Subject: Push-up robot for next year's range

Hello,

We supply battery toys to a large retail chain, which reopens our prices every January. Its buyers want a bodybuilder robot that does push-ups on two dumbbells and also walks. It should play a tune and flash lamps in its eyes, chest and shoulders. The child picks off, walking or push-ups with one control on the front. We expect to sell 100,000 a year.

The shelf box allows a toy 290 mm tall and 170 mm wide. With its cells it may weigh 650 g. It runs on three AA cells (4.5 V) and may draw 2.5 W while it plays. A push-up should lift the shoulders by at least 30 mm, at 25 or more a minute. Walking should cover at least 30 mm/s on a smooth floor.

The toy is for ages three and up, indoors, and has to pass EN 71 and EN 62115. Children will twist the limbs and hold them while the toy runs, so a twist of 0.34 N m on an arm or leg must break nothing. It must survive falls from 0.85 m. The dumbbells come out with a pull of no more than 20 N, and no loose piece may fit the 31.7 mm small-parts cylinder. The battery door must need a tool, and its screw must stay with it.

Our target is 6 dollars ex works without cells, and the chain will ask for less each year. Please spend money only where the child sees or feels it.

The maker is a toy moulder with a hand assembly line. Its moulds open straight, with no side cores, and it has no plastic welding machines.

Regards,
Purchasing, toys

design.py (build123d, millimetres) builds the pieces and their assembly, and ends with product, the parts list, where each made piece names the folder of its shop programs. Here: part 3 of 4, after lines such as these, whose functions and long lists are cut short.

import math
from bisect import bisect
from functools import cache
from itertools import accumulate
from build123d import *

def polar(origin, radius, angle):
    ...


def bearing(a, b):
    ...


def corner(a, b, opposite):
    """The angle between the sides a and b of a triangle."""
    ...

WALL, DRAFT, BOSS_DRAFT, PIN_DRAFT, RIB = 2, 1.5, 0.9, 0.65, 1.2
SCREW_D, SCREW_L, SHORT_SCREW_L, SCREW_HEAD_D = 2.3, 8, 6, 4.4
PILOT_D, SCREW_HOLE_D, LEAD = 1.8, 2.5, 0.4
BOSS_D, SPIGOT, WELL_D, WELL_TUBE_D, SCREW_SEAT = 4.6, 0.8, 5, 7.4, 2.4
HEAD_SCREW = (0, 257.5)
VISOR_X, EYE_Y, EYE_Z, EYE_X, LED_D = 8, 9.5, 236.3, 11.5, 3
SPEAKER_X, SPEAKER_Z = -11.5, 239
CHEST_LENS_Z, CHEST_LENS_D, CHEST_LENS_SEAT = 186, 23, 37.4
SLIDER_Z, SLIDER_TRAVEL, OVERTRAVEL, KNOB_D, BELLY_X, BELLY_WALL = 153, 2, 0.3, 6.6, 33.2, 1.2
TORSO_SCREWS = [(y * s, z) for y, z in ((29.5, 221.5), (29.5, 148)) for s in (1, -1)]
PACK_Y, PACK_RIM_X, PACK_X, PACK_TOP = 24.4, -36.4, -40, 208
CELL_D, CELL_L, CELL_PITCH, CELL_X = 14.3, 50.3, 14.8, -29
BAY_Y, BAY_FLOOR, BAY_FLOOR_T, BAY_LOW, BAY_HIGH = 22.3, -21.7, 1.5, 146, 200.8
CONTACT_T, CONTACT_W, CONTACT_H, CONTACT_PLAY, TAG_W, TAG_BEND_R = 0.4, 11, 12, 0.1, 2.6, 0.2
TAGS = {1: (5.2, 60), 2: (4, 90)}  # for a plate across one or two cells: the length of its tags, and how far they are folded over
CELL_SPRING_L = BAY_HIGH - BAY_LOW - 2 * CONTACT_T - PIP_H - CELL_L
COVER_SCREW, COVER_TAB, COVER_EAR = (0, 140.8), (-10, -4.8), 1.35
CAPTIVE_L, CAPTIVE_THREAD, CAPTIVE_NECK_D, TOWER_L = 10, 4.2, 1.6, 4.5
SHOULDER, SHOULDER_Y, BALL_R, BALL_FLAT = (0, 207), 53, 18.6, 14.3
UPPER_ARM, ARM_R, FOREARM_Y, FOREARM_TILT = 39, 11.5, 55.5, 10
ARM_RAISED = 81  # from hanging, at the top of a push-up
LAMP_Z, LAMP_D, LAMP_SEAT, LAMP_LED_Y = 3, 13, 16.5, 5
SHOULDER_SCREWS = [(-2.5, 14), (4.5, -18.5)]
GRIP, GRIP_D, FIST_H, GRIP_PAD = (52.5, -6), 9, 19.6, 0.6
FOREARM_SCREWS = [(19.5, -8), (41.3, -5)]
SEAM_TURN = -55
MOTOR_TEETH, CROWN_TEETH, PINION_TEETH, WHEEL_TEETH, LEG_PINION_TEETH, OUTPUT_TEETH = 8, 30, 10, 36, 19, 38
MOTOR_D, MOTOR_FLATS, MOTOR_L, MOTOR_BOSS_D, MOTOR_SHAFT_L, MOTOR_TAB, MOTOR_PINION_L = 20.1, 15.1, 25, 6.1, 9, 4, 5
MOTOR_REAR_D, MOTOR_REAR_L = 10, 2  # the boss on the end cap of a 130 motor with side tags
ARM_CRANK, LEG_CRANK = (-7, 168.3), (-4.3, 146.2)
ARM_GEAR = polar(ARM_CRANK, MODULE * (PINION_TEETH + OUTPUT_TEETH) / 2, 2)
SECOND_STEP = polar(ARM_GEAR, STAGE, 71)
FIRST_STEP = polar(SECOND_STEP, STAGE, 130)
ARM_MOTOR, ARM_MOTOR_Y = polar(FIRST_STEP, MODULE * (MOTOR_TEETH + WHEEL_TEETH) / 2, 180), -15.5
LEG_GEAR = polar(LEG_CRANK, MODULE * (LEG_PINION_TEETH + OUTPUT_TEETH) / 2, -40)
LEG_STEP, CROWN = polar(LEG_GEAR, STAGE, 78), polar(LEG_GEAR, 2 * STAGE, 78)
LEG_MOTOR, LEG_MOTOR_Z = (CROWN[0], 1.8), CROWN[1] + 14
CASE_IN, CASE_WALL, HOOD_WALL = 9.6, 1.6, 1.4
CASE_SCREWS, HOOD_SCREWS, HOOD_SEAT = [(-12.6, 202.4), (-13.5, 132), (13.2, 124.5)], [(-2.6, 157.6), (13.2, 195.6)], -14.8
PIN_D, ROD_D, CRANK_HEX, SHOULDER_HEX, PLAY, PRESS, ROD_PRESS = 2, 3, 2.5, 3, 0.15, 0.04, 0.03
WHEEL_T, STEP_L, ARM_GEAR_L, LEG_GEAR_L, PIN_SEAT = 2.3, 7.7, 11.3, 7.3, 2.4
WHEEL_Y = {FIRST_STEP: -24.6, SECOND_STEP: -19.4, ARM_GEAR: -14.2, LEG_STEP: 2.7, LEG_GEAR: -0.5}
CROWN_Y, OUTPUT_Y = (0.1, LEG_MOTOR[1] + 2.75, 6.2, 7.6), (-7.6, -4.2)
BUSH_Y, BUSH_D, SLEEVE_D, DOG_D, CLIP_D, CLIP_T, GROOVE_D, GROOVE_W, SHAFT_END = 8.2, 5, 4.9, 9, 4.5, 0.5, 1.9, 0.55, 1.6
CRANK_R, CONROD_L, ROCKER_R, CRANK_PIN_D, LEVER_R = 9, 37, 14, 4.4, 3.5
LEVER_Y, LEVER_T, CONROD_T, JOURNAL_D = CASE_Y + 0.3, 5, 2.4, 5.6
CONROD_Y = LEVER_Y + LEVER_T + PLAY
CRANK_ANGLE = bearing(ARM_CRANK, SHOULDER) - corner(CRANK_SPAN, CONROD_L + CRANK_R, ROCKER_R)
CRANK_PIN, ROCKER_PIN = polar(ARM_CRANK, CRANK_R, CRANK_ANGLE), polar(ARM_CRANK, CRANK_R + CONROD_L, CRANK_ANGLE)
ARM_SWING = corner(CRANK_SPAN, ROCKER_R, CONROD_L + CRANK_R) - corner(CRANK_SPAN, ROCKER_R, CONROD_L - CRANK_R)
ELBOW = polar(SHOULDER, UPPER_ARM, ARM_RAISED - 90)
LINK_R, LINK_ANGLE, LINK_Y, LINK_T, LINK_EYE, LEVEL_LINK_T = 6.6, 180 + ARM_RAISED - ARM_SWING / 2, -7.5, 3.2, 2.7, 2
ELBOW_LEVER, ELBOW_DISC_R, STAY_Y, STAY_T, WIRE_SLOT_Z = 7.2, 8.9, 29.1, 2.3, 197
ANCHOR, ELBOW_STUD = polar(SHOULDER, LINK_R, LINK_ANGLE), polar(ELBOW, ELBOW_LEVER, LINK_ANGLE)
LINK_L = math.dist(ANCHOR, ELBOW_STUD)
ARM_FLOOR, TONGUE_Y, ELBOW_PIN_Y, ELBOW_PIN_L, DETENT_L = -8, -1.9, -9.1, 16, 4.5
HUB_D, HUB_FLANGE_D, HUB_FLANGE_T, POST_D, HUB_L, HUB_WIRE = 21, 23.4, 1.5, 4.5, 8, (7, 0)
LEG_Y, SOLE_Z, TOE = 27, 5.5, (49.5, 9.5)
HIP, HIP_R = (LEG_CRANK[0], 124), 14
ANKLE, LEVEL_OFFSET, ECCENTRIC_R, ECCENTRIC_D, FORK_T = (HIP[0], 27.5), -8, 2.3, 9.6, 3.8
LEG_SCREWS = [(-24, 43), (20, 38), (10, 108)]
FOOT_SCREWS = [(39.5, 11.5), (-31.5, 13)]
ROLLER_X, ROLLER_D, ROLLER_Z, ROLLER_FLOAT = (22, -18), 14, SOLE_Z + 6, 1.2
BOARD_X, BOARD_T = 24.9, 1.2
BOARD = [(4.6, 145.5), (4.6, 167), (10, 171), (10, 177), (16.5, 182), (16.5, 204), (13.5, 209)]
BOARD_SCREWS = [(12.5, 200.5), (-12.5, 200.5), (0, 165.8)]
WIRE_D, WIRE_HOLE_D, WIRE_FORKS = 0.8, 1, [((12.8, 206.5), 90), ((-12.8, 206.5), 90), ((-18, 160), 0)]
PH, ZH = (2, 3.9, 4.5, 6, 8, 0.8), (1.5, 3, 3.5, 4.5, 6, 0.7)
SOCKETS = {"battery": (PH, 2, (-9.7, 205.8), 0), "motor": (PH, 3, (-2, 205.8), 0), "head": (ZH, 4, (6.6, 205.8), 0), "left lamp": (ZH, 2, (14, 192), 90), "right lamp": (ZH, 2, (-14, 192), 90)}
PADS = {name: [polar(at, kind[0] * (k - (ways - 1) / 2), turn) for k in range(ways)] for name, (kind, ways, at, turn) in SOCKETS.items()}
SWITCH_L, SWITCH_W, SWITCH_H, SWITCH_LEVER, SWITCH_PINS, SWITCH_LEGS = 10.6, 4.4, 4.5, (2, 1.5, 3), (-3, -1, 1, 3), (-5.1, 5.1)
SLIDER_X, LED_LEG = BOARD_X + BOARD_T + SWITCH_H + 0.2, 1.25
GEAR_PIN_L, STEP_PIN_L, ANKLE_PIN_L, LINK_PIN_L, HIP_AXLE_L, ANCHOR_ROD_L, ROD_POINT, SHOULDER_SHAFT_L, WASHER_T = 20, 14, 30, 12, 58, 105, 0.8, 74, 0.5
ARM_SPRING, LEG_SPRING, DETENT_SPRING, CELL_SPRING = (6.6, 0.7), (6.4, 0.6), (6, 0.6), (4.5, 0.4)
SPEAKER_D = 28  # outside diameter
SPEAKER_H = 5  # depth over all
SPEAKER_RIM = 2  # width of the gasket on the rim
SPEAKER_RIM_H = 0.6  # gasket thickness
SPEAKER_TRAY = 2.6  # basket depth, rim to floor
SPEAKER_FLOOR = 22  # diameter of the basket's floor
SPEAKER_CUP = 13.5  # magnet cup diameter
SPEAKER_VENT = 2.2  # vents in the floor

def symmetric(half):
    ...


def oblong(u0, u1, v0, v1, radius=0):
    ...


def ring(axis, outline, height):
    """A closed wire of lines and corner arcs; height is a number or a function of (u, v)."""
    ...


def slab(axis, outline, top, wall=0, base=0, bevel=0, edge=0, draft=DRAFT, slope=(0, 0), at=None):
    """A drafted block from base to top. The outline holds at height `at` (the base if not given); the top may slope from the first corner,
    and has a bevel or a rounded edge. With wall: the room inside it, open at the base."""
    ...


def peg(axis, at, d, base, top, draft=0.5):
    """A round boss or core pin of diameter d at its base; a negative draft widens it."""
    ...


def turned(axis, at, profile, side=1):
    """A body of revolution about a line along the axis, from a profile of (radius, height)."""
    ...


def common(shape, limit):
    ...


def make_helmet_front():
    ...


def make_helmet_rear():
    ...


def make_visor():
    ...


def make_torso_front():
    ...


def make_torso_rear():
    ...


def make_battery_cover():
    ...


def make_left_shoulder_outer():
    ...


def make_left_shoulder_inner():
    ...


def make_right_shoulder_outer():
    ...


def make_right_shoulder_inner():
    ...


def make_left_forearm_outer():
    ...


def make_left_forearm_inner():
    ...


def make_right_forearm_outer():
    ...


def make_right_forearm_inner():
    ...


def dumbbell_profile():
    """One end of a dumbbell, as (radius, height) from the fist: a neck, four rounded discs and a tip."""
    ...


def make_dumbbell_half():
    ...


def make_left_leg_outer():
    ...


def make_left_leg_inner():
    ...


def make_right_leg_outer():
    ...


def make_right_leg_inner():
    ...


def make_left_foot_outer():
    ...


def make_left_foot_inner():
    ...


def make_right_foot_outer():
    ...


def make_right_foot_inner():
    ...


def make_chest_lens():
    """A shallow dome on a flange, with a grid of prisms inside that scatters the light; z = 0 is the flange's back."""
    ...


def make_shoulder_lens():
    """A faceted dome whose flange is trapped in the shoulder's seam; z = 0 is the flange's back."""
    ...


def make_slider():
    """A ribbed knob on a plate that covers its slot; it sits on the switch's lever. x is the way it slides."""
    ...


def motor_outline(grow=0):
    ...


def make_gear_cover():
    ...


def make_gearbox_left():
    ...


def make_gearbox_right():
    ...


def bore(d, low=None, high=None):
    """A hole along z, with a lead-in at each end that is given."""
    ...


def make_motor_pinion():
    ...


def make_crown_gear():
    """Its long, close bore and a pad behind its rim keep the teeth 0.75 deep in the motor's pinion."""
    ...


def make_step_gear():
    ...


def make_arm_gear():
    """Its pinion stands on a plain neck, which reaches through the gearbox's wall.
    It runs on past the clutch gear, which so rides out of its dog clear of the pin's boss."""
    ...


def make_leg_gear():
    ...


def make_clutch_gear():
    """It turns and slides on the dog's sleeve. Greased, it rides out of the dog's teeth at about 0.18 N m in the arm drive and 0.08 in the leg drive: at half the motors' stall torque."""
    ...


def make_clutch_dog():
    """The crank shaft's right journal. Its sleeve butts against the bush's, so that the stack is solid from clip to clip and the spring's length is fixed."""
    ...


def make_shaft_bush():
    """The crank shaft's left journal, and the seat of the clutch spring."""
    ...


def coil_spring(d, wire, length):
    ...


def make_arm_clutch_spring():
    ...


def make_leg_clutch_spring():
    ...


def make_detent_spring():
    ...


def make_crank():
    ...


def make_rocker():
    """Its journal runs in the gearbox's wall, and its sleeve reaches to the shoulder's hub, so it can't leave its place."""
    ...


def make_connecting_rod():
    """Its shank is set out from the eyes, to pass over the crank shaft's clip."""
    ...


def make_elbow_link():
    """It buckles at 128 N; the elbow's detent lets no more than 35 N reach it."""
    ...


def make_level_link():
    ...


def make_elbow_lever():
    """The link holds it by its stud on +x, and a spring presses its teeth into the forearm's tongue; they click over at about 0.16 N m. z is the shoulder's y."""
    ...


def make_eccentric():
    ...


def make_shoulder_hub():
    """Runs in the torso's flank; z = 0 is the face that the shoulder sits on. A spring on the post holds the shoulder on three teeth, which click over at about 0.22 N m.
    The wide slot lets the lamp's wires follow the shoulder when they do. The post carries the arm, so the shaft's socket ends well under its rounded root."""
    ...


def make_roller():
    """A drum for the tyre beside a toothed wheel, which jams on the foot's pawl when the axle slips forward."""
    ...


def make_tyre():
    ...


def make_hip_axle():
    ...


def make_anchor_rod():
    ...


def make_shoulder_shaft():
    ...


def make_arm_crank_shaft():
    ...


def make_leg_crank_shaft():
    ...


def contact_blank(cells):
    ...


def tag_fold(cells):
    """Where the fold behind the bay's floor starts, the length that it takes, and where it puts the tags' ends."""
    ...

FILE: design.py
def contact(cells):
    """The plate as it is set: its tags folded over behind the floor."""
    blank, (start, allowance, fold), half = contact_blank(cells), tag_fold(cells), (cells - 1) * CELL_PITCH / 2
    between = lambda low, high: common(blank, slab("Z", oblong(-20, 20, low, high), 1, base=-1, draft=0))
    bends = [Solid.revolve(Face(ring("Y", oblong(x - TAG_W / 2, x + TAG_W / 2, 0, CONTACT_T), start)), TAGS[cells][1], Axis((0, start, CONTACT_T + TAG_BEND_R), (-1, 0, 0))) for x in {-half, half}]
    with BuildPart() as plate:
        add([between(start, 20), *bends, fold * between(-20, start - allowance)])
    return plate.part


def make_terminal():
    return contact(1)


def make_bridge_contact():
    return contact(2)


def make_cell_spring():
    return coil_spring(*CELL_SPRING, CELL_SPRING_L)


def make_board():
    """The bare board; its origin lies behind the chest lens."""
    with BuildPart() as board:
        with BuildSketch():
            with Locations((0, -CHEST_LENS_Z)):
                Polygon(*symmetric(BOARD), align=None)
            for places, d in ((BOARD_SCREWS, SCREW_HOLE_D), *((PADS[name], kind[5]) for name, (kind, *_) in SOCKETS.items()), ([(0, SLIDER_Z + z) for z in SWITCH_PINS], 0.9), ([(0, SLIDER_Z + z) for z in SWITCH_LEGS], 1.5)):
                with Locations(*[(y, z - CHEST_LENS_Z) for y, z in places]):
                    Circle(d / 2, mode=Mode.SUBTRACT)
        extrude(amount=BOARD_T)
    return board.part


# ---------------------------------------------------------------- Bought parts

def make_motor():
    """A 130 can with its tags on one flat of the end cap; its front lies on z = 0."""
    with BuildPart() as motor:
        extrude(motor_outline(), 5 - MOTOR_L)
        fillet(motor.faces().sort_by(Axis.Z)[-1].edges(), 0.9)
        extrude(Plane.XY.offset(5 - MOTOR_L) * motor_outline(-0.5), -5)
        add([peg("Z", (0, 0), MOTOR_BOSS_D, 0, 1.6, 0), peg("Z", (0, 0), MOTOR_REAR_D, -MOTOR_L, -MOTOR_L - MOTOR_REAR_L, 0), *[slab("Y", oblong(x - 0.15, x + 0.15, 1.5 - MOTOR_L, 3.5 - MOTOR_L), MOTOR_FLATS / 2 + 1.6, draft=0) for x in (-MOTOR_TAB, MOTOR_TAB)]])
        add(peg("Z", (0, 0), PIN_D + 0.04, -2.6, 3, 0), mode=Mode.SUBTRACT)
    return motor.part


def make_motor_shaft():
    with BuildPart() as shaft:
        add(peg("Z", (0, 0), PIN_D, -2.5, MOTOR_SHAFT_L, 0))
        chamfer(shaft.edges().group_by(Axis.Z)[-1], 0.2)
    return shaft.part


def make_speaker_basket():
    a, b, g = SPEAKER_D / 2 - SPEAKER_RIM - 0.8, SPEAKER_FLOOR / 2, -SPEAKER_RIM_H
    with BuildPart() as basket:
        with BuildSketch(Plane.XZ):  # 0.5 mm sheet, pressed to a tray with a flat rim
            with BuildLine():
                Polyline((0, -SPEAKER_TRAY), (b, -SPEAKER_TRAY), (a, g), (SPEAKER_D / 2, g), (SPEAKER_D / 2, g - 0.5), (a + 0.5, g - 0.5), (b + 0.4, -SPEAKER_TRAY - 0.5), (0, -SPEAKER_TRAY - 0.5), close=True)
            make_face()
        revolve(axis=Axis.Z)
        with PolarLocations((SPEAKER_CUP + SPEAKER_FLOOR) / 4, 6):
            Cylinder(SPEAKER_VENT / 2, 100, mode=Mode.SUBTRACT)
        with Locations((0, 0, -SPEAKER_H)):
            Cylinder(SPEAKER_CUP / 2, SPEAKER_H - SPEAKER_TRAY, align=(Align.CENTER, Align.CENTER, Align.MIN))  # the magnet in its cup
        fillet(basket.edges().group_by(Axis.Z)[0], 0.5)
    return basket.part


def make_speaker_cone():
    a, g, c = SPEAKER_D / 2 - SPEAKER_RIM, -SPEAKER_RIM_H, SPEAKER_CUP * 0.36
    roll, low = 0.07 * SPEAKER_D, -SPEAKER_TRAY + 0.6
    with BuildPart() as cone:
        with BuildSketch(Plane.XZ):  # rim, roll, cone and dome: one curve drawn twice, 0.25 mm apart
            with BuildLine():
                for up in (0, 0.25):
                    Line((a - 0.02, g + up), (a - 0.8, g + up))
                    ThreePointArc((a - 0.8, g + up), (a - 0.8 - roll / 2, g + up + 0.1 * roll), (a - 0.8 - roll, g + up))
                    Line((a - 0.8 - roll, g + up), (c, low + up))
                    ThreePointArc((c, low + up), (c / 2, low + up + 0.19 * c), (0, low + up + 0.25 * c))
                Line((a - 0.02, g), (a - 0.02, g + 0.25))
                Line((0, low + 0.25 * c), (0, low + 0.25 * c + 0.25))
            make_face()
        revolve(axis=Axis.Z)
    return cone.part


def make_speaker_gasket():
    with BuildPart() as gasket:
        Cylinder(SPEAKER_D / 2, SPEAKER_RIM_H, align=(Align.CENTER, Align.CENTER, Align.MAX))
        Cylinder(SPEAKER_D / 2 - SPEAKER_RIM, SPEAKER_RIM_H, align=(Align.CENTER, Align.CENTER, Align.MAX), mode=Mode.SUBTRACT)
    return gasket.part


def make_speaker_terminals():
    wide = (SPEAKER_FLOOR - SPEAKER_CUP) / 2 - 0.6
    with BuildPart() as terminals:
        with Locations((0, -(SPEAKER_FLOOR + SPEAKER_CUP) / 4, -SPEAKER_TRAY - 0.5)):
            Box(SPEAKER_CUP * 0.38, wide, 0.6, align=(Align.CENTER, Align.CENTER, Align.MAX))
        with Locations((-SPEAKER_CUP * 0.1, -(SPEAKER_FLOOR + SPEAKER_CUP) / 4, -SPEAKER_TRAY - 1.1), (SPEAKER_CUP * 0.1, -(SPEAKER_FLOOR + SPEAKER_CUP) / 4, -SPEAKER_TRAY - 1.1)):
            Cylinder(min(wide, SPEAKER_CUP * 0.2) * 0.4, 0.2, align=(Align.CENTER, Align.CENTER, Align.MAX))  # solder
    return terminals.part


def make_switch_body():
    with BuildPart() as body:
        add([slab("Z", oblong(-SWITCH_L / 2, SWITCH_L / 2, -SWITCH_W / 2, SWITCH_W / 2), SWITCH_H, draft=0),
             *[slab("Z", oblong(x - 0.3, x + 0.3, -0.2, 0.2), -3.2, draft=0) for x in SWITCH_PINS], *[slab("Z", oblong(x - 0.15, x + 0.15, -0.55, 0.55), -3, draft=0) for x in SWITCH_LEGS]])
        with Locations((0, 0, SWITCH_H)):
            Box(SWITCH_LEVER[0] + 2 * SLIDER_TRAVEL, SWITCH_LEVER[1] + 0.2, 2, mode=Mode.SUBTRACT)
    return body.part


def make_switch_lever():
    with BuildPart() as part:
        with Locations((-SLIDER_TRAVEL, 0, SWITCH_H - 0.95)):
            Box(*SWITCH_LEVER[:2], SWITCH_LEVER[2] + 0.95, align=(Align.CENTER, Align.CENTER, Align.MIN))
    return part.part


def make_socket(kind, ways):
    """A shrouded header with a slot for its plug's key; it stands on z = 0, with its pins along x."""
    pitch, ends, width, height, _, hole = kind
    length = (ways - 1) * pitch + ends
    with BuildPart() as socket:
        Box(length, width, height, align=(Align.CENTER, Align.CENTER, Align.MIN))
        with Locations((0, 0, 1.5)):
            Box(length - 1, width - 1, height, align=(Align.CENTER, Align.CENTER, Align.MIN), mode=Mode.SUBTRACT)
            Box(length - 2.6, width, height, align=(Align.CENTER, Align.MIN, Align.MIN), mode=Mode.SUBTRACT)
        with GridLocations(pitch, 1, ways, 1):
            Cylinder(hole / 2 - 0.1, 2.4, align=(Align.CENTER, Align.CENTER, Align.MAX))
    return socket.part


def make_plug(kind, ways):
    pitch, ends, width, height, mated, _ = kind
    length = (ways - 1) * pitch + ends
    with BuildPart() as plug:
        with Locations((0, 0, 1.5)):
            Box(length - 1 + PRESS, width - 1 + PRESS, height - 1.3, align=(Align.CENTER, Align.CENTER, Align.MIN))
            chamfer(plug.edges().group_by(Axis.Z)[0], 0.3)
        with Locations((0, 0, 2)):
            Box(length - 2.8, width / 2, height - 1.8, align=(Align.CENTER, Align.MIN, Align.MIN))  # key
        with Locations((0, 0, height + 0.2)):
            Box(length, width, mated - height - 0.2, align=(Align.CENTER, Align.CENTER, Align.MIN))
    return plug.part


def make_led():
    with BuildPart() as led:
        add([turned("Z", (0, 0), [(0, 0), (1.9, 0), (1.9, 1), (LED_D / 2, 1), (LED_D / 2, 5.2, 1.45), (0, 5.2)]), *[slab("Z", oblong(x - 0.25, x + 0.25, -0.25, 0.25), -4, draft=0) for x in (-LED_LEG, LED_LEG)]])
    return led.part


def make_cell():
    r = CELL_D / 2
    with BuildPart() as cell:
        add(turned("Z", (0, 0), [(0, 0), (r, 0, 0.5), (r, CELL_L - 1.2, 0.5), (2.55, CELL_L - 1.2), (2.55, CELL_L), (0, CELL_L)]))
    return cell.part


def make_screw(length, shank=None):
    r, head = SCREW_D / 2, SCREW_HEAD_D / 2
    with BuildPart() as screw:
        add(turned("Z", (0, 0), [(0, -length), *(shank or [(0.25, -length), (r, 1.85 - length), (r, 0)]), (head, 0), (head, 1.1), (1.45, 1.9), (0, 1.9)]))
        with Locations((0, 0, 1.9)):
            Box(2.4, 0.6, 2, mode=Mode.SUBTRACT)
            Box(0.6, 2.4, 2, mode=Mode.SUBTRACT)
    return screw.part


def make_captive_screw():
    """Blunt, with a neck between its head and its thread."""
    r, neck, top = SCREW_D / 2, CAPTIVE_NECK_D / 2, CAPTIVE_THREAD - CAPTIVE_L
    return make_screw(CAPTIVE_L, [(neck, -CAPTIVE_L), (r, 0.5 - CAPTIVE_L), (r, top - 0.2), (neck, top), (neck, 0)])


def make_clip():
    """It is open toward +x."""
    with BuildPart() as clip:
        with BuildSketch():
            Circle(CLIP_D / 2)
            Circle(GROOVE_D / 2, mode=Mode.SUBTRACT)
            Polygon((0, -0.78), (0.9, -0.78), (CLIP_D, -1.3), (CLIP_D, 1.3), (0.9, 0.78), (0, 0.78), align=None, mode=Mode.SUBTRACT)
        extrude(amount=CLIP_T)
    return clip.part


def make_washer():
    with BuildPart() as washer:
        add(peg("Z", (0, 0), 6, 0, WASHER_T, 0))
        add(bore(2.7), mode=Mode.SUBTRACT)
    return washer.part


def make_dowel(d, length):
    with BuildPart() as dowel:
        Cylinder(d / 2, length, align=(Align.CENTER, Align.CENTER, Align.MIN))
        chamfer(dowel.edges().filter_by(GeomType.CIRCLE), d / 10)
    return dowel.part



def elbow_linkage(raised):
    """With the upper arm raised so far: the elbow's place, and the angles of the forearm and of its link."""
    elbow = polar(SHOULDER, UPPER_ARM, raised - 90)
    lever_angle = bearing(elbow, ANCHOR) % 360 + corner(math.dist(elbow, ANCHOR), ELBOW_LEVER, LINK_L)
    return elbow, FOREARM_TILT + lever_angle - LINK_ANGLE, bearing(ANCHOR, polar(elbow, ELBOW_LEVER, lever_angle))


def trunk_tilt(crank):
    """The body's angle to the floor when the arm crank has turned so far from the top of a push-up."""
    pin = polar(ARM_CRANK, CRANK_R, CRANK_ANGLE + crank)
    rocker = bearing(SHOULDER, pin) + corner(math.dist(SHOULDER, pin), ROCKER_R, CONROD_L)
    elbow, tilt, _ = elbow_linkage(ARM_RAISED + rocker - bearing(SHOULDER, ROCKER_PIN))
    rim = [edge.position_at(k / 8) for edge in ring("Z", dumbbell_profile(), 0).edges() for k in range(8)]
    return max(90 - bearing(TOE, polar(polar(elbow, GRIP[0] + p.X, tilt), GRIP[1] - FIST_H / 2 - p.Y, tilt + 90)) for p in rim)


TRUNK_TILT = trunk_tilt(0)
POSE = Pos(0, SHOULDER[1] / 2, 0) * Rot(-TRUNK_TILT, 0, 0) * Plane((0, 0, 0), x_dir=(0, 0, -1), z_dir=(0, -1, 0)).location * Pos(-TOE[0], 0, -TOE[1])


def put(at, y=0, angle=0):
    """At (X, Z) and y, turned from X toward Z."""
    return POSE * Pos(at[0], y, at[1]) * Rot(0, -angle, 0)


def across(at, y=0, angle=0, way=1):
    """The same for a piece whose own z lies along the robot's Y, or against it."""
    return put(at, y, angle) * Rot(-90 * way, 0, 0)


def facing(x, at, way=1):
    """At X and (Y, Z), with the piece's z forward or back and its y up."""
    return POSE * Plane((x, *at), x_dir=(0, way, 0), z_dir=(way, 0, 0)).location


def point(x, y, z, place=POSE):
    return [round(v, 3) for v in (place * Pos(x, y, z)).position]


def way(x, y, z, place=POSE):
    return [round(v, 5) for v in (place * Pos(x, y, z)).position - place.position]


def meshed(at, teeth, mate_at, mate_teeth, mate_angle):
    """The angle at which a gear's teeth lie in its mate's gaps."""
    line = bearing(mate_at, at)
    return line + 180 + 180 / teeth - (mate_angle - line) * mate_teeth / teeth


if __name__ == "__main__":
    SIDES = {"left": 1, "right": -1}
    angles = {ARM_CRANK: CRANK_ANGLE, LEG_CRANK: 90}
    # Each train from its crank back to its motor: joint, copy, place, teeth of the pinion and of the wheel
    ARM_TRAIN = [("arm crank", "Clutch gear-1", ARM_CRANK, None, OUTPUT_TEETH), ("arm gear", "Arm gear-1", ARM_GEAR, PINION_TEETH, WHEEL_TEETH), ("second step", "Step gear-2", SECOND_STEP, PINION_TEETH, WHEEL_TEETH),
                 ("first step", "Step gear-1", FIRST_STEP, PINION_TEETH, WHEEL_TEETH), ("arm rotor", "Motor pinion-1", ARM_MOTOR, MOTOR_TEETH, None)]
    LEG_TRAIN = [("leg crank", "Clutch gear-2", LEG_CRANK, None, OUTPUT_TEETH), ("leg gear", "Leg gear-1", LEG_GEAR, LEG_PINION_TEETH, WHEEL_TEETH), ("leg step", "Step gear-3", LEG_STEP, PINION_TEETH, WHEEL_TEETH),
                 ("crown", "Crown gear-1", CROWN, PINION_TEETH, CROWN_TEETH)]
    couples = []
    for train in (ARM_TRAIN, LEG_TRAIN):
        for (drive, wheel, wheel_at, _, wheel_teeth), (follows, pinion, at, teeth, _) in zip(train, train[1:]):
            angles[at] = meshed(at, teeth, wheel_at, wheel_teeth, angles[wheel_at])
            couples.append({"follows": follows, "drive": drive, "ratio": -wheel_teeth / teeth, "between": [pinion, wheel]})
    couples.append({"follows": "leg rotor", "drive": "crown", "ratio": CROWN_TEETH / MOTOR_TEETH, "between": ["Motor pinion-2", "Crown gear-1"]})
    pinion_angle = 90 + 180 / MOTOR_TEETH + (angles[CROWN] - 90) * CROWN_TEETH / MOTOR_TEETH

    upper_arm = {s: put(SHOULDER, s * SHOULDER_Y, ARM_RAISED) for s in (1, -1)}
    forearm = {s: put(ELBOW, s * FOREARM_Y, FOREARM_TILT) for s in (1, -1)}
    leg = {s: put((0, 0), s * LEG_Y) for s in (1, -1)}
    cranks = [(at, angles[at]) for at in (ARM_CRANK, LEG_CRANK)]
    wheel_at = lambda at: across(at, WHEEL_Y[at], angles[at], -1 if at in (LEG_STEP, LEG_GEAR) else 1)
    level_top, level_foot = (HIP[0] + LEVEL_OFFSET, HIP[1]), (ANKLE[0] + LEVEL_OFFSET, ANKLE[1])
    motors_at = [across(ARM_MOTOR, ARM_MOTOR_Y, -90, -1), POSE * Pos(*LEG_MOTOR, LEG_MOTOR_Z) * Rot(180, 0, 0)]
    pinions_at = [across(ARM_MOTOR, ARM_MOTOR_Y - MOTOR_SHAFT_L, angles[ARM_MOTOR]), POSE * Pos(*LEG_MOTOR, LEG_MOTOR_Z - MOTOR_SHAFT_L) * Rot(0, 0, pinion_angle)]
    clips_at = [across(at, s * y, angles[at] + turn, s) for at, s, y, turn in ((ARM_CRANK, -1, LEVER_Y, 0), (ARM_CRANK, 1, LEVER_Y + LEVER_T, 0), (LEG_CRANK, -1, LEVER_Y + LEVER_T, 180), (LEG_CRANK, 1, LEVER_Y + LEVER_T, 0))]
    socket_at = {name: facing(BOARD_X, at, -1) * Rot(0, 0, turn) for name, (_, _, at, turn) in SOCKETS.items()}
    switch_at = facing(BOARD_X + BOARD_T, (0, SLIDER_Z)) * Rot(0, 0, 90)
    speaker_at = facing(SPEAKER_X, (0, SPEAKER_Z), -1)
    eyes_at = [facing(EYE_X, (s * EYE_Y, EYE_Z)) * Rot(0, 0, 90) for s in (1, -1)]
    lamps_at = [upper_arm[s] * Pos(HUB_WIRE[0], -s * LAMP_LED_Y, HUB_WIRE[1]) * Rot(-90 * s, 0, 0) for s in (1, -1)]
    contact_at = lambda y, up: POSE * Plane((BAY_FLOOR, y, BAY_LOW if up > 0 else BAY_HIGH), x_dir=(0, up, 0), z_dir=(0, 0, up)).location
    terminals_at, top_contacts = [contact_at(-up * CELL_PITCH, up) for up in (1, -1)], BAY_HIGH - CONTACT_T
    sideways = lambda base, places, s, y: [base * Pos(x, s * y, z) * Rot(90 * s, 0, 0) for x, z in places]  # screws whose heads face the robot's middle
    screw_places = {
        "head": [facing(-SCREW_SEAT, HEAD_SCREW, -1)], "torso": [facing(-SCREW_SEAT, at, -1) for at in TORSO_SCREWS], "case": sideways(POSE, CASE_SCREWS, 1, -SCREW_SEAT),
        **{f"{name} {part}": sideways(base[s], places, s, -SCREW_SEAT) for name, s in SIDES.items()
           for part, base, places in (("shoulder", upper_arm, SHOULDER_SCREWS), ("forearm", forearm, FOREARM_SCREWS), ("leg", leg, LEG_SCREWS), ("foot", leg, FOOT_SCREWS))}}
    pin_top, post_top = CONROD_Y + CONROD_T + PLAY, SHOULDER_Y - BALL_FLAT + WALL + DETENT_L
    washers_at = [*(across(at, pin_top) for at in (CRANK_PIN, ROCKER_PIN)), *(across(SHOULDER, s * post_top, 0, s) for s in (1, -1))]
    short_screws_at = [*(at * Pos(0, 0, WASHER_T) for at in washers_at), *(facing(BOARD_X, at, -1) for at in BOARD_SCREWS), *sideways(POSE, HOOD_SCREWS, 1, HOOD_SEAT - HOOD_WALL)]

    screw, short_screw, washer, led, cell, cell_spring = make_screw(SCREW_L), make_screw(SHORT_SCREW_L), make_washer(), make_led(), make_cell(), make_cell_spring()
    shoulder_lens, dumbbell, hub, elbow_link, level_link, eccentric = make_shoulder_lens(), make_dumbbell_half(), make_shoulder_hub(), make_elbow_link(), make_level_link(), make_eccentric()
    motor, motor_shaft, motor_pinion, step_gear, elbow_lever, detent_spring = make_motor(), make_motor_shaft(), make_motor_pinion(), make_step_gear(), make_elbow_lever(), make_detent_spring()
    clutch_gear, dog, bush, clip, hip_axle = make_clutch_gear(), make_clutch_dog(), make_shaft_bush(), make_clip(), make_hip_axle()
    roller, tyre, terminal, bridge = make_roller(), make_tyre(), make_terminal(), make_bridge_contact()
    gear_pin, step_pin, elbow_pin = (make_dowel(PIN_D, length) for length in (GEAR_PIN_L, STEP_PIN_L, ELBOW_PIN_L))
    ankle_pin, link_pin = make_dowel(ROD_D, ANKLE_PIN_L), make_dowel(ROD_D, LINK_PIN_L)
    socket, plug = ({name: make(kind, ways) for name, (kind, ways, *_) in SOCKETS.items()} for make in (make_socket, make_plug))
    assembly = Compound(children=[
        POSE * make_torso_front(),  # Torso front-1
        POSE * make_torso_rear(),  # Torso rear-1
        POSE * make_battery_cover(),  # Battery cover-1
        POSE * make_helmet_front(),  # Helmet front-1
        POSE * make_helmet_rear(),  # Helmet rear-1
        POSE * make_visor(),  # Visor-1
        facing(CHEST_LENS_SEAT - 1.2, (0, CHEST_LENS_Z)) * make_chest_lens(),  # Chest lens-1
        facing(SLIDER_X, (0, SLIDER_Z - SLIDER_TRAVEL)) * Rot(0, 0, 90) * make_slider(),  # Slider-1
        upper_arm[1] * make_left_shoulder_outer(),  # Left shoulder outer-1
        upper_arm[1] * make_left_shoulder_inner(),  # Left shoulder inner-1
        upper_arm[-1] * make_right_shoulder_outer(),  # Right shoulder outer-1
        upper_arm[-1] * make_right_shoulder_inner(),  # Right shoulder inner-1
        *[upper_arm[s] * Pos(w * (LAMP_SEAT - 1.25), 0, LAMP_Z) * Rot(0, 90 * w, 0) * shoulder_lens for s in (1, -1) for w in (1, -1)],  # Shoulder lens
        forearm[1] * make_left_forearm_outer(),  # Left forearm outer-1
        forearm[1] * make_left_forearm_inner(),  # Left forearm inner-1
        forearm[-1] * make_right_forearm_outer(),  # Right forearm outer-1
        forearm[-1] * make_right_forearm_inner(),  # Right forearm inner-1
        *[forearm[s] * Pos(GRIP[0], 0, GRIP[1]) * Rot(flip, 0, 0) * Pos(0, 0, FIST_H / 2) * Rot(0, 0, turn + SEAM_TURN) * dumbbell for s in (1, -1) for flip in (0, 180) for turn in (0, 180)],  # Dumbbell half
        leg[1] * make_left_leg_outer(),  # Left leg outer-1
        leg[1] * make_left_leg_inner(),  # Left leg inner-1
        leg[-1] * make_right_leg_outer(),  # Right leg outer-1
        leg[-1] * make_right_leg_inner(),  # Right leg inner-1
        leg[1] * make_left_foot_outer(),  # Left foot outer-1
        leg[1] * make_left_foot_inner(),  # Left foot inner-1
        leg[-1] * make_right_foot_outer(),  # Right foot outer-1
        leg[-1] * make_right_foot_inner(),  # Right foot inner-1
        POSE * make_gearbox_left(),  # Gearbox left-1
        POSE * make_gearbox_right(),  # Gearbox right-1
        POSE * make_gear_cover(),  # Gear cover-1
        *[at * motor for at in motors_at],  # Motor
        *[at * motor_shaft for at in motors_at],  # Motor shaft
        *[at * motor_pinion for at in pinions_at],  # Motor pinion
        across(CROWN, 0, angles[CROWN]) * make_crown_gear(),  # Crown gear-1
        *[wheel_at(at) * step_gear for at in (FIRST_STEP, SECOND_STEP, LEG_STEP)],  # Step gear
        wheel_at(ARM_GEAR) * make_arm_gear(),  # Arm gear-1
        wheel_at(LEG_GEAR) * make_leg_gear(),  # Leg gear-1
        *[across(at, WHEEL_Y[at] - PIN_SEAT if at == ARM_GEAR else -GEAR_PIN_L / 2) * gear_pin for at in (CROWN, LEG_STEP, LEG_GEAR, ARM_GEAR)],  # Gear pin
        *[across(at, WHEEL_Y[at] - PIN_SEAT) * step_pin for at in (FIRST_STEP, SECOND_STEP)],  # Step pin
        across(ARM_CRANK, 0, CRANK_ANGLE) * make_arm_crank_shaft(),  # Arm crank shaft-1
        across(LEG_CRANK, 0, angles[LEG_CRANK]) * make_leg_crank_shaft(),  # Leg crank shaft-1
        *[across(at, 0, angle) * clutch_gear for at, angle in cranks],  # Clutch gear
        *[across(at, 0, angle) * dog for at, angle in cranks],  # Clutch dog
        across(ARM_CRANK, OUTPUT_Y[1]) * make_arm_clutch_spring(),  # Arm clutch spring-1
        across(LEG_CRANK, OUTPUT_Y[1]) * make_leg_clutch_spring(),  # Leg clutch spring-1
        *[across(at, 0, angle) * bush for at, angle in cranks],  # Shaft bush
        *[at * clip for at in clips_at],  # Clip
        across(ARM_CRANK, 0, CRANK_ANGLE) * make_crank(),  # Crank-1
        across(CRANK_PIN, CONROD_Y, CRANK_ANGLE) * make_connecting_rod(),  # Connecting rod-1
        across(SHOULDER, 0, bearing(SHOULDER, ROCKER_PIN)) * make_rocker(),  # Rocker-1
        across(SHOULDER, 0, ARM_RAISED) * make_shoulder_shaft(),  # Shoulder shaft-1
        across(ANCHOR) * make_anchor_rod(),  # Anchor rod-1
        *[across(SHOULDER, s * (SHOULDER_Y - BALL_FLAT), ARM_RAISED, s) * hub for s in (1, -1)],  # Shoulder hub
        *[across(ANCHOR, s * (SHOULDER_Y + LINK_Y), bearing(ANCHOR, ELBOW_STUD), s) * elbow_link for s in (1, -1)],  # Elbow link
        *[across(ELBOW, s * SHOULDER_Y, LINK_ANGLE, s) * elbow_lever for s in (1, -1)],  # Elbow lever
        *[across(at, s * y, 0, s) * detent_spring for at, y in ((SHOULDER, post_top - DETENT_L), (ELBOW, SHOULDER_Y + ARM_FLOOR)) for s in (1, -1)],  # Detent spring
        *[across(ELBOW, s * (SHOULDER_Y + ELBOW_PIN_Y), 0, s) * elbow_pin for s in (1, -1)],  # Elbow pin
        *[across(LEG_CRANK, 0, 90 * s, s) * eccentric for s in (1, -1)],  # Eccentric
        *[across(at) * hip_axle for at in (HIP, level_top)],  # Hip axle
        *[across(level_top, s * (LEG_Y - LEVEL_LINK_T / 2), -90, s) * level_link for s in (1, -1)],  # Level link
        *[across(ANKLE, s * LEG_Y - ANKLE_PIN_L / 2) * ankle_pin for s in (1, -1)],  # Ankle pin
        *[across(level_foot, s * LEG_Y - LINK_PIN_L / 2) * link_pin for s in (1, -1)],  # Link pin
        *[across((x, ROLLER_Z), s * LEG_Y, 15, s) * roller for s in (1, -1) for x in ROLLER_X],  # Roller
        *[across((x, ROLLER_Z), s * LEG_Y, 15, s) * tyre for s in (1, -1) for x in ROLLER_X],  # Tyre
        *[across((x, ROLLER_Z), s * LEG_Y - GEAR_PIN_L / 2) * gear_pin for s in (1, -1) for x in ROLLER_X],  # Roller axle
        facing(BOARD_X, (0, CHEST_LENS_Z)) * make_board(),  # Board-1
        socket_at["battery"] * socket["battery"],  # Battery socket-1
        socket_at["battery"] * plug["battery"],  # Battery plug-1
        socket_at["motor"] * socket["motor"],  # Motor socket-1
        socket_at["motor"] * plug["motor"],  # Motor plug-1
        socket_at["head"] * socket["head"],  # Head socket-1
        socket_at["head"] * plug["head"],  # Head plug-1
        *[socket_at[f"{name} lamp"] * socket["left lamp"] for name in SIDES],  # Lamp socket
        *[socket_at[f"{name} lamp"] * plug["left lamp"] for name in SIDES],  # Lamp plug
        switch_at * make_switch_body(),  # Switch-1
        switch_at * make_switch_lever(),  # Switch lever-1
        speaker_at * make_speaker_basket(),  # Speaker-1
        speaker_at * make_speaker_cone(),  # Speaker cone-1
        speaker_at * make_speaker_gasket(),  # Speaker gasket-1
        speaker_at * make_speaker_terminals(),  # Speaker terminals-1
        *[at * led for at in eyes_at + lamps_at],  # LED
        *[at * terminal for at in terminals_at],  # Terminal
        *[contact_at(up * CELL_PITCH / 2, up) * bridge for up in (-1, 1)],  # Bridge contact
        *[POSE * Pos(CELL_X, k * CELL_PITCH, top_contacts - CELL_SPRING_L if k else BAY_LOW + CONTACT_T) * cell_spring for k in (-1, 0, 1)],  # Cell spring
        *[POSE * Pos(CELL_X, k * CELL_PITCH, top_contacts - CELL_SPRING_L if k else BAY_LOW + CONTACT_T + CELL_SPRING_L) * Rot(180 * k, 0, 0) * cell for k in (-1, 0, 1)],  # Cell
        *[at * screw for places in screw_places.values() for at in places],  # Screw
        *[at * short_screw for at in short_screws_at],  # Short screw

        facing(PACK_RIM_X - COVER_EAR, COVER_SCREW, -1) * make_captive_screw(),  # Captive screw-1
        *[at * washer for at in washers_at],  # Washer
    ])

    def copies(name, *numbers):
        return [f"{name}-{n}" for n in numbers]

    def made(name, material, finish):
        return {name: {"folder": name.lower().replace(" ", "_"), "material": material, "finish": finish}}

    def hinge(name, on, moves, at, y=0, **more):
        return {"name": name, "type": "hinge", "on": on, "moves": moves, "at": point(at[0], y, at[1]), "axis": way(0, -1, 0), **more}

    def loop(first, second, at, y, **more):
        return {"between": [first, second], "at": point(at[0], y, at[1]), "axis": way(0, -1, 0), **more}

    def step(names, x, y, z, travel):
        return {"put": names if isinstance(names, list) else [names], "from": way(x, y, z), "travel": travel}

    def wire(colour, *points):
        return {"d": WIRE_D, "finish": f"{colour} plastic", "through": [[body, at] for body, at in points]}

    counts = [0, *accumulate(len(places) for places in screw_places.values())]
    screws = {name: copies("Screw", *range(a + 1, b + 1)) for name, a, b in zip(screw_places, counts, counts[1:])}
    WHITE, GREY, BLACK, NATURAL, POM = "#f3f3f1 plastic", "#666b6c plastic", "#151b22 plastic", "#e9e4d6 plastic", "acetal (POM)"
    pieces, limb_groups = {}, []
    for name in ["Torso front", "Torso rear", "Battery cover", "Helmet front", "Helmet rear", "Slider"] + [f"{s} {part} {half}" for s in ("Left", "Right") for part in ("shoulder", "forearm", "leg") for half in ("outer", "inner")]:
        pieces |= made(name, "ABS", WHITE)
    for name in [f"{s} foot {half}" for s in ("Left", "Right") for half in ("outer", "inner")] + ["Gearbox left", "Gearbox right", "Gear cover"]:
        pieces |= made(name, "ABS", GREY)
    for name in ("Step gear", "Clutch gear", "Shaft bush", "Crank", "Rocker", "Shoulder hub", "Elbow lever", "Elbow link", "Eccentric", "Level link", "Roller"):
        pieces |= made(name, POM, NATURAL)
    for name in ("Crown gear", "Arm gear", "Leg gear", "Clutch dog", "Connecting rod"):  # nylon runs against acetal
        pieces |= made(name, "PA6", NATURAL)
    for name, material in (("Arm crank shaft", "steel C45"), ("Leg crank shaft", "steel C45"), ("Shoulder shaft", "steel C45"), ("Anchor rod", "spring steel"), ("Hip axle", "spring steel")):
        pieces |= made(name, material, "zinc steel")
    for name in ("Arm clutch spring", "Leg clutch spring", "Detent spring"):
        pieces |= made(name, "spring steel", "steel")
    for name, material, finish in (("Dumbbell half", "ABS", BLACK), ("Visor", "PC", "#14161a smoked plastic"), ("Chest lens", "PC", "clear"), ("Shoulder lens", "PC", "clear"), ("Tyre", "TPE", "black rubber"),
                                   ("Terminal", "steel DC01", "nickel"), ("Bridge contact", "steel DC01", "nickel"), ("Cell spring", "spring steel", "nickel"), ("Board", "FR4", "green")):
        pieces |= made(name, material, finish)
    for name in ("Terminal", "Bridge contact"):
        pieces[name]["set"] = True
    for name, series, ways in (("Battery", "PH", 2), ("Motor", "PH", 3), ("Head", "ZH", 4), ("Lamp", "ZH", 2)):
        for part, sold_as in (("socket", "header"), ("plug", "crimp housing")):
            pieces[f"{name} {part}"] = {"bought": f"JST {series} {sold_as}, {ways} ways, {2 if series == 'PH' else 1} A", "material": "PA6", "finish": NATURAL, "grams": round(0.04 * ways, 2)}
    MOTOR, SPEAKER, SWITCH = "toy motor FA-130 with side tags, 6 V, 12500 rpm, stalls at 1 A", "small loudspeaker 28 x 5, 8 ohm, 0.5 W", "slide switch SP3T, 3 positions, 10.6 x 4.4, 2 mm travel, lever 3"
    pieces |= {
        "Motor": {"bought": MOTOR, "material": "steel", "finish": "zinc steel", "grams": 16.6}, "Motor shaft": {"bought": MOTOR, "material": "steel", "finish": "steel", "grams": 0.3},
        "Motor pinion": {"bought": "motor pinion, 8 teeth, module 0.5, for a 2 mm shaft", "material": "brass", "finish": "brass", "grams": 0.35},
        "Switch": {"bought": SWITCH, "material": "zinc steel", "finish": "zinc steel", "grams": 0.46}, "Switch lever": {"bought": SWITCH, "material": "pom", "finish": "black plastic", "grams": 0.04},
        "Speaker": {"bought": SPEAKER, "material": "zinc steel", "finish": "zinc steel", "grams": 5.2},
        "Speaker cone": {"bought": SPEAKER, "material": "paper or polyester film", "finish": "black", "grams": 0.16, "flexible": True},
        "Speaker gasket": {"bought": SPEAKER, "material": "grey board", "finish": "grey", "grams": 0.08},
        "Speaker terminals": {"bought": SPEAKER, "material": "epoxy board with solder pads", "finish": "green", "grams": 0.03},
        "LED": {"bought": "LED 3", "finish": "clear"}, "Cell": {"bought": "CELL AA", "grams": 23},
        "Screw": {"bought": f"TAPPING {SCREW_D}x{SCREW_L}"}, "Short screw": {"bought": f"TAPPING {SCREW_D}x{SHORT_SCREW_L}"}, "Washer": {"bought": "ISO7089 M2.5"}, "Clip": {"bought": f"DIN6799 {GROOVE_D}"},
        "Captive screw": {"bought": f"captive pan-head screw for battery covers, {SCREW_D} x {CAPTIVE_L}, necked", "material": "steel", "finish": "zinc steel", "grams": 0.4,
                          "threads": [{"male": True, "d": SCREW_D, "pitch": -1, "from": [0, 0, CAPTIVE_THREAD - CAPTIVE_L], "to": [0, 0, -CAPTIVE_L]}]},
        "Step pin": {"bought": f"ISO2338 {PIN_D}x{STEP_PIN_L}"},
        "Gear pin": {"bought": f"ISO2338 {PIN_D}x{GEAR_PIN_L}"}, "Elbow pin": {"bought": f"ISO2338 {PIN_D}x{ELBOW_PIN_L}"}, "Roller axle": {"bought": f"ISO2338 {PIN_D}x{GEAR_PIN_L}"},
        "Ankle pin": {"bought": f"ISO2338 {ROD_D}x{ANKLE_PIN_L}"}, "Link pin": {"bought": f"ISO2338 {ROD_D}x{LINK_PIN_L}"}}

    # Each mode has its own motor and a train that stays in mesh, so the arm motor brakes the down stroke, and holds the body when it stands.
    clutch = lambda n, mode: [f"{mode} crank shaft-1", f"Clutch gear-{n}", f"Clutch dog-{n}", f"{mode} clutch spring-1", f"Shaft bush-{n}", *copies("Clip", 2 * n - 1, 2 * n)]
    connectors = [(f"{name} socket-{n}", f"{name} plug-{n}") for name, n in (("Battery", 1), ("Motor", 1), ("Head", 1), ("Lamp", 1), ("Lamp", 2))]
    trunk_parts = {"Torso front": 1, "Torso rear": 1, "Battery cover": 1, "Captive screw": 1, "Helmet front": 1, "Helmet rear": 1, "Visor": 1, "Chest lens": 1, "Gearbox left": 1, "Gearbox right": 1, "Gear cover": 1,
                   "Motor": 2, "Gear pin": 4, "Step pin": 2, "Anchor rod": 1, "Hip axle": 2, "Board": 1, "Switch": 1, "Speaker": 1, "Speaker cone": 1, "Speaker gasket": 1, "Speaker terminals": 1, "LED": 2,
                   "Terminal": 2, "Bridge contact": 2, "Cell spring": 3, "Cell": 3}
    bodies = {"trunk": [*(f"{name}-{n + 1}" for name, count in trunk_parts.items() for n in range(count)), *(copy for pair in connectors for copy in pair),
                        *copies("Short screw", 5, 6, 7, 8, 9), *screws["head"], *screws["torso"], *screws["case"]],
              "arm crank": [*clutch(1, "Arm"), "Crank-1", "Short screw-1", "Washer-1"], "leg crank": [*clutch(2, "Leg"), *copies("Eccentric", 1, 2)],
              **{name: [copy] for name, copy, *_ in ARM_TRAIN[1:-1] + LEG_TRAIN[1:]}, **{f"{mode} rotor": [f"Motor shaft-{n}", f"Motor pinion-{n}"] for n, mode in ((1, "arm"), (2, "leg"))},
              "rod": ["Connecting rod-1"], "shoulders": ["Shoulder shaft-1", "Rocker-1", "Short screw-2", "Washer-2"], "slider": ["Slider-1", "Switch lever-1"]}
    joints = [*[hinge(name, "trunk", name, at, WHEEL_Y.get(at, 0)) for name, _, at, *_ in ARM_TRAIN + LEG_TRAIN],
              {"name": "leg rotor", "type": "hinge", "on": "trunk", "moves": "leg rotor", "at": point(*LEG_MOTOR, LEG_MOTOR_Z), "axis": way(0, 0, 1)},
              hinge("shoulders", "trunk", "shoulders", SHOULDER, range=[-ARM_SWING - 0.5, 0.5]), hinge("rod", "arm crank", "rod", CRANK_PIN, CONROD_Y + CONROD_T / 2),
              {"name": "slider", "type": "slide", "on": "trunk", "moves": "slider", "at": point(SLIDER_X, 0, SLIDER_Z), "axis": way(0, 0, 1), "range": [0, 2 * SLIDER_TRAVEL], "holds_by": ["Switch-1", "Switch lever-1"]}]
    loops = [loop("rod", "shoulders", ROCKER_PIN, CONROD_Y + CONROD_T / 2)]
    stops = [{"joint": "slider", "at": at, "between": ["Switch lever-1", "Switch-1"]} for at in (0, 2 * SLIDER_TRAVEL)]
    # Hubs on the hexagon shafts drive by their flats, and lie between clips or walls. Gear, ankle and link pins lie in blind holes; the fixed rods end against the limbs' outer shells.
    joins = [*[[f"Motor pinion-{n}", f"Motor shaft-{n}", "press"] for n in (1, 2)], ["Crank-1", "Arm crank shaft-1", "press"], ["Rocker-1", "Shoulder shaft-1", "press"], ["Slider-1", "Switch lever-1", "press"],
             *[[f"{name}-{n}", f"{mode} crank shaft-1", "press"] for n, mode in ((1, "Arm"), (2, "Leg")) for name in ("Clutch dog", "Shaft bush")],
             *[[name, "Leg crank shaft-1", "press"] for name in copies("Eccentric", 1, 2)],
             *[[name, "Gearbox right-1", "press"] for name in (*copies("Hip axle", 1, 2), "Anchor rod-1")],
             ["Visor-1", "Helmet front-1", "glue"], ["Chest lens-1", "Torso front-1", "glue"], ["Speaker gasket-1", "Helmet rear-1", "glue"], ["LED-1", "Visor-1", "glue"], ["LED-2", "Visor-1", "glue"],
             ["Switch-1", "Board-1", "solder"], *[join for header, housing in connectors for join in ([header, "Board-1", "solder"], [housing, header, "press"])],
             *[[name, "Torso rear-1", "stake"] for name in (*copies("Terminal", 1, 2), *copies("Bridge contact", 1, 2))],
             ["Cell spring-1", "Bridge contact-1", "solder"], ["Cell spring-2", "Bridge contact-2", "solder"], ["Cell spring-3", "Terminal-2", "solder"]]

    HIP_SWING = math.degrees(math.asin(ECCENTRIC_R / (LEG_CRANK[1] - HIP[1])))
    _, lowered_tilt, lowered_link = elbow_linkage(ARM_RAISED - ARM_SWING)
    dumbbell_steps, lamp_wires = [], []
    for n, (name, s) in enumerate(SIDES.items(), 1):
        piece = lambda part: f"{name.title()} {part}-1"
        ends = [copies("Dumbbell half", 4 * n - 3 + 2 * k, 4 * n - 2 + 2 * k) for k in (0, 1)]
        lenses, pair, detent = copies("Shoulder lens", 2 * n - 1, 2 * n), (2 * n - 1, 2 * n), [f"Detent spring-{n}", f"Washer-{n + 2}", f"Short screw-{n + 2}"]
        bodies["shoulders"] += [piece("shoulder outer"), piece("shoulder inner"), f"Shoulder hub-{n}", f"Elbow pin-{n}", f"LED-{n + 2}", *lenses, *screws[f"{name} shoulder"], *detent, f"Detent spring-{n + 2}"]
        bodies |= {f"{name} forearm": [piece("forearm outer"), piece("forearm inner"), f"Elbow lever-{n}", *screws[f"{name} forearm"], *ends[0], *ends[1]], f"{name} elbow link": [f"Elbow link-{n}"],
                   f"{name} leg": [piece("leg outer"), piece("leg inner"), f"Ankle pin-{n}", *screws[f"{name} leg"]], f"{name} level link": [f"Level link-{n}"],
                   f"{name} foot": [piece("foot outer"), piece("foot inner"), f"Link pin-{n}", *screws[f"{name} foot"]],
                   **{f"{name} {end} roller": [f"Roller-{k}", f"Tyre-{k}", f"Roller axle-{k}"] for end, k in zip(("toe", "heel"), pair)}}
        joints += [hinge(f"{name} elbow", "shoulders", f"{name} forearm", ELBOW, s * SHOULDER_Y, range=[-0.5, ARM_SWING + lowered_tilt - FOREARM_TILT + 0.5]),
                   hinge(f"{name} elbow link", "trunk", f"{name} elbow link", ANCHOR, s * (SHOULDER_Y + LINK_Y + LINK_T / 2), range=[lowered_link - bearing(ANCHOR, ELBOW_STUD) - 0.5, 0.5]),
                   *[hinge(f"{name} {joint}", on, f"{name} {moves}", at, s * LEG_Y, range=[-HIP_SWING - 0.1, HIP_SWING + 0.1])
                     for joint, on, moves, at in (("hip", "trunk", "leg", HIP), ("ankle", f"{name} leg", "foot", ANKLE), ("level link", "trunk", "level link", level_top))],
                   # A roller turns freely at the back of its slots, and jams on the pawl at their front, so each foot can only go forward
                   *[hinge(f"{name} {end} roller", f"{name} foot", f"{name} {end} roller", (x, ROLLER_Z), s * LEG_Y) | {"type": "turn-slide", "axis": way(1, 0, 0), "about": way(0, -1, 0), "range": {"slide": [0, ROLLER_FLOAT]}, "holds_by": "load"}
                     for end, x in zip(("toe", "heel"), ROLLER_X)]]
        stops += [{"joint": f"{name} {end} roller.slide", "at": at, "between": [f"Roller axle-{k}", piece("foot inner")]} for end, k in zip(("toe", "heel"), pair) for at in (0, ROLLER_FLOAT)]
        loops += [loop(f"{name} elbow link", f"{name} forearm", ELBOW_STUD, s * (SHOULDER_Y + LINK_Y + LINK_T / 2)), loop(f"{name} level link", f"{name} foot", level_foot, s * LEG_Y),
                  loop(f"{name} leg", "leg crank", polar(LEG_CRANK, ECCENTRIC_R, 90 * s), s * (LEVER_Y + LEVER_T / 2), type="slot", along=way(0, 0, 1))]
        joins += [[f"Shoulder hub-{n}", "Shoulder shaft-1", "press"], [f"Elbow pin-{n}", piece("shoulder inner"), "press"], [f"LED-{n + 2}", piece("shoulder inner"), "glue"],
                  *[[*end, "glue"] for end in ends], *[[end[1], piece("forearm outer"), "snap"] for end in ends],
                  *[[f"{part}-{k}", f"Roller-{k}", "press"] for k in pair for part in ("Tyre", "Roller axle")]]
        on = lambda names, travel=25: step(names, 0, s, 0, travel)
        limb_groups += [
            *[{"group": f"roller {k}", "steps": [{"put": [f"Roller-{k}"]}, on(f"Roller axle-{k}"), step(f"Tyre-{k}", 0, -s, 0, 15)]} for k in pair],
            {"group": f"{name} foot", "steps": [{"put": [piece("foot inner")]}, *[on(f"@roller {k}") for k in pair], on(f"Link pin-{n}"), on(f"Level link-{n}"), on(piece("foot outer")), step(screws[f"{name} foot"], 0, -s, 0, 30)]},
            {"group": f"{name} leg", "steps": [{"put": [piece("leg inner")]}, on(f"Ankle pin-{n}", 35), on(f"@{name} foot", 45), on(piece("leg outer"), 35), step(screws[f"{name} leg"], 0, -s, 0, 35)]},
            {"group": f"{name} arm", "steps": [{"put": [piece("shoulder inner")]}, step(f"Shoulder hub-{n}", 0, -s, 0, 15), *map(on, detent), on(f"LED-{n + 2}"), on(f"Elbow pin-{n}"), on(lenses), on(f"Elbow link-{n}"),
                                               on(f"Detent spring-{n + 2}"), on(f"Elbow lever-{n}"), on(piece("forearm inner")), on(piece("shoulder outer")), on(piece("forearm outer")), step(screws[f"{name} shoulder"] + screws[f"{name} forearm"], 0, -s, 0, 30)]}]
        for k, end in enumerate(ends):
            seam = forearm[s] * Rot(180 * k, 0, 0) * Rot(0, 0, SEAM_TURN)
            limb_groups.append({"group": f"{name} weight {k + 1}", "steps": [{"put": end[:1]}, {"put": end[1:], "from": way(0, -1, 0, seam), "travel": 10}]})
            dumbbell_steps.append({"put": [f"@{name} weight {k + 1}"], "from": way(0, 0, 1, seam), "travel": 12})
        for (y, z), colour, d in zip(PADS[f"{name} lamp"], ("white", "yellow"), (-1, 1)):
            in_arm = lambda along, off: ("shoulders", point(HUB_WIRE[0] + d * off, s * (along - SHOULDER_Y), HUB_WIRE[1], upper_arm[s]))
            slack = [(20, 32.4, 195), (16, 32.4, 189), (7, 32.4, 187), (2.5, 32.4, 190.5), (6, 32.4, 195), (13.5, 32.4, 200), (13.5, 32.4, 208)]
            run = [(BOARD_X - ZH[4], abs(y), z), (16.5, 15, z), (16.5, 19, z + 1), (19.6 + d / 2, 25, WIRE_SLOT_Z), (19.6 + d / 2, 30.6, WIRE_SLOT_Z), *((u, v + d / 2, w) for u, v, w in slack)]
            lamp_wires.append(wire(colour, *[("trunk", point(u, s * v, w)) for u, v, w in run], in_arm(32.5, 0.5), in_arm(36, 0.5), in_arm(40, 0.6), in_arm(SHOULDER_Y - LAMP_LED_Y - 4, 1.1)))

    PIVOT = "left toe roller"
    for joint in [j for name in ("left hip", "left ankle", PIVOT) for j in joints if j["name"] == name]:
        joints.remove(joint)
        joints.insert(0, joint | {"on": joint["moves"], "moves": joint["on"]})
    joints[0] |= {"axis": way(-1, 0, 0), "lifted": True}
    bodies = {PIVOT: bodies[PIVOT]} | bodies

    left, right = lambda names, travel=30: step(names, 0, 1, 0, travel), lambda names, travel=30: step(names, 0, -1, 0, travel)
    behind = lambda names, travel=40: step(names, -1, 0, 0, travel)
    clip_on = lambda n: {"put": [f"Clip-{n}"], "from": way(-1, 0, 0, clips_at[n - 1]), "travel": 6}
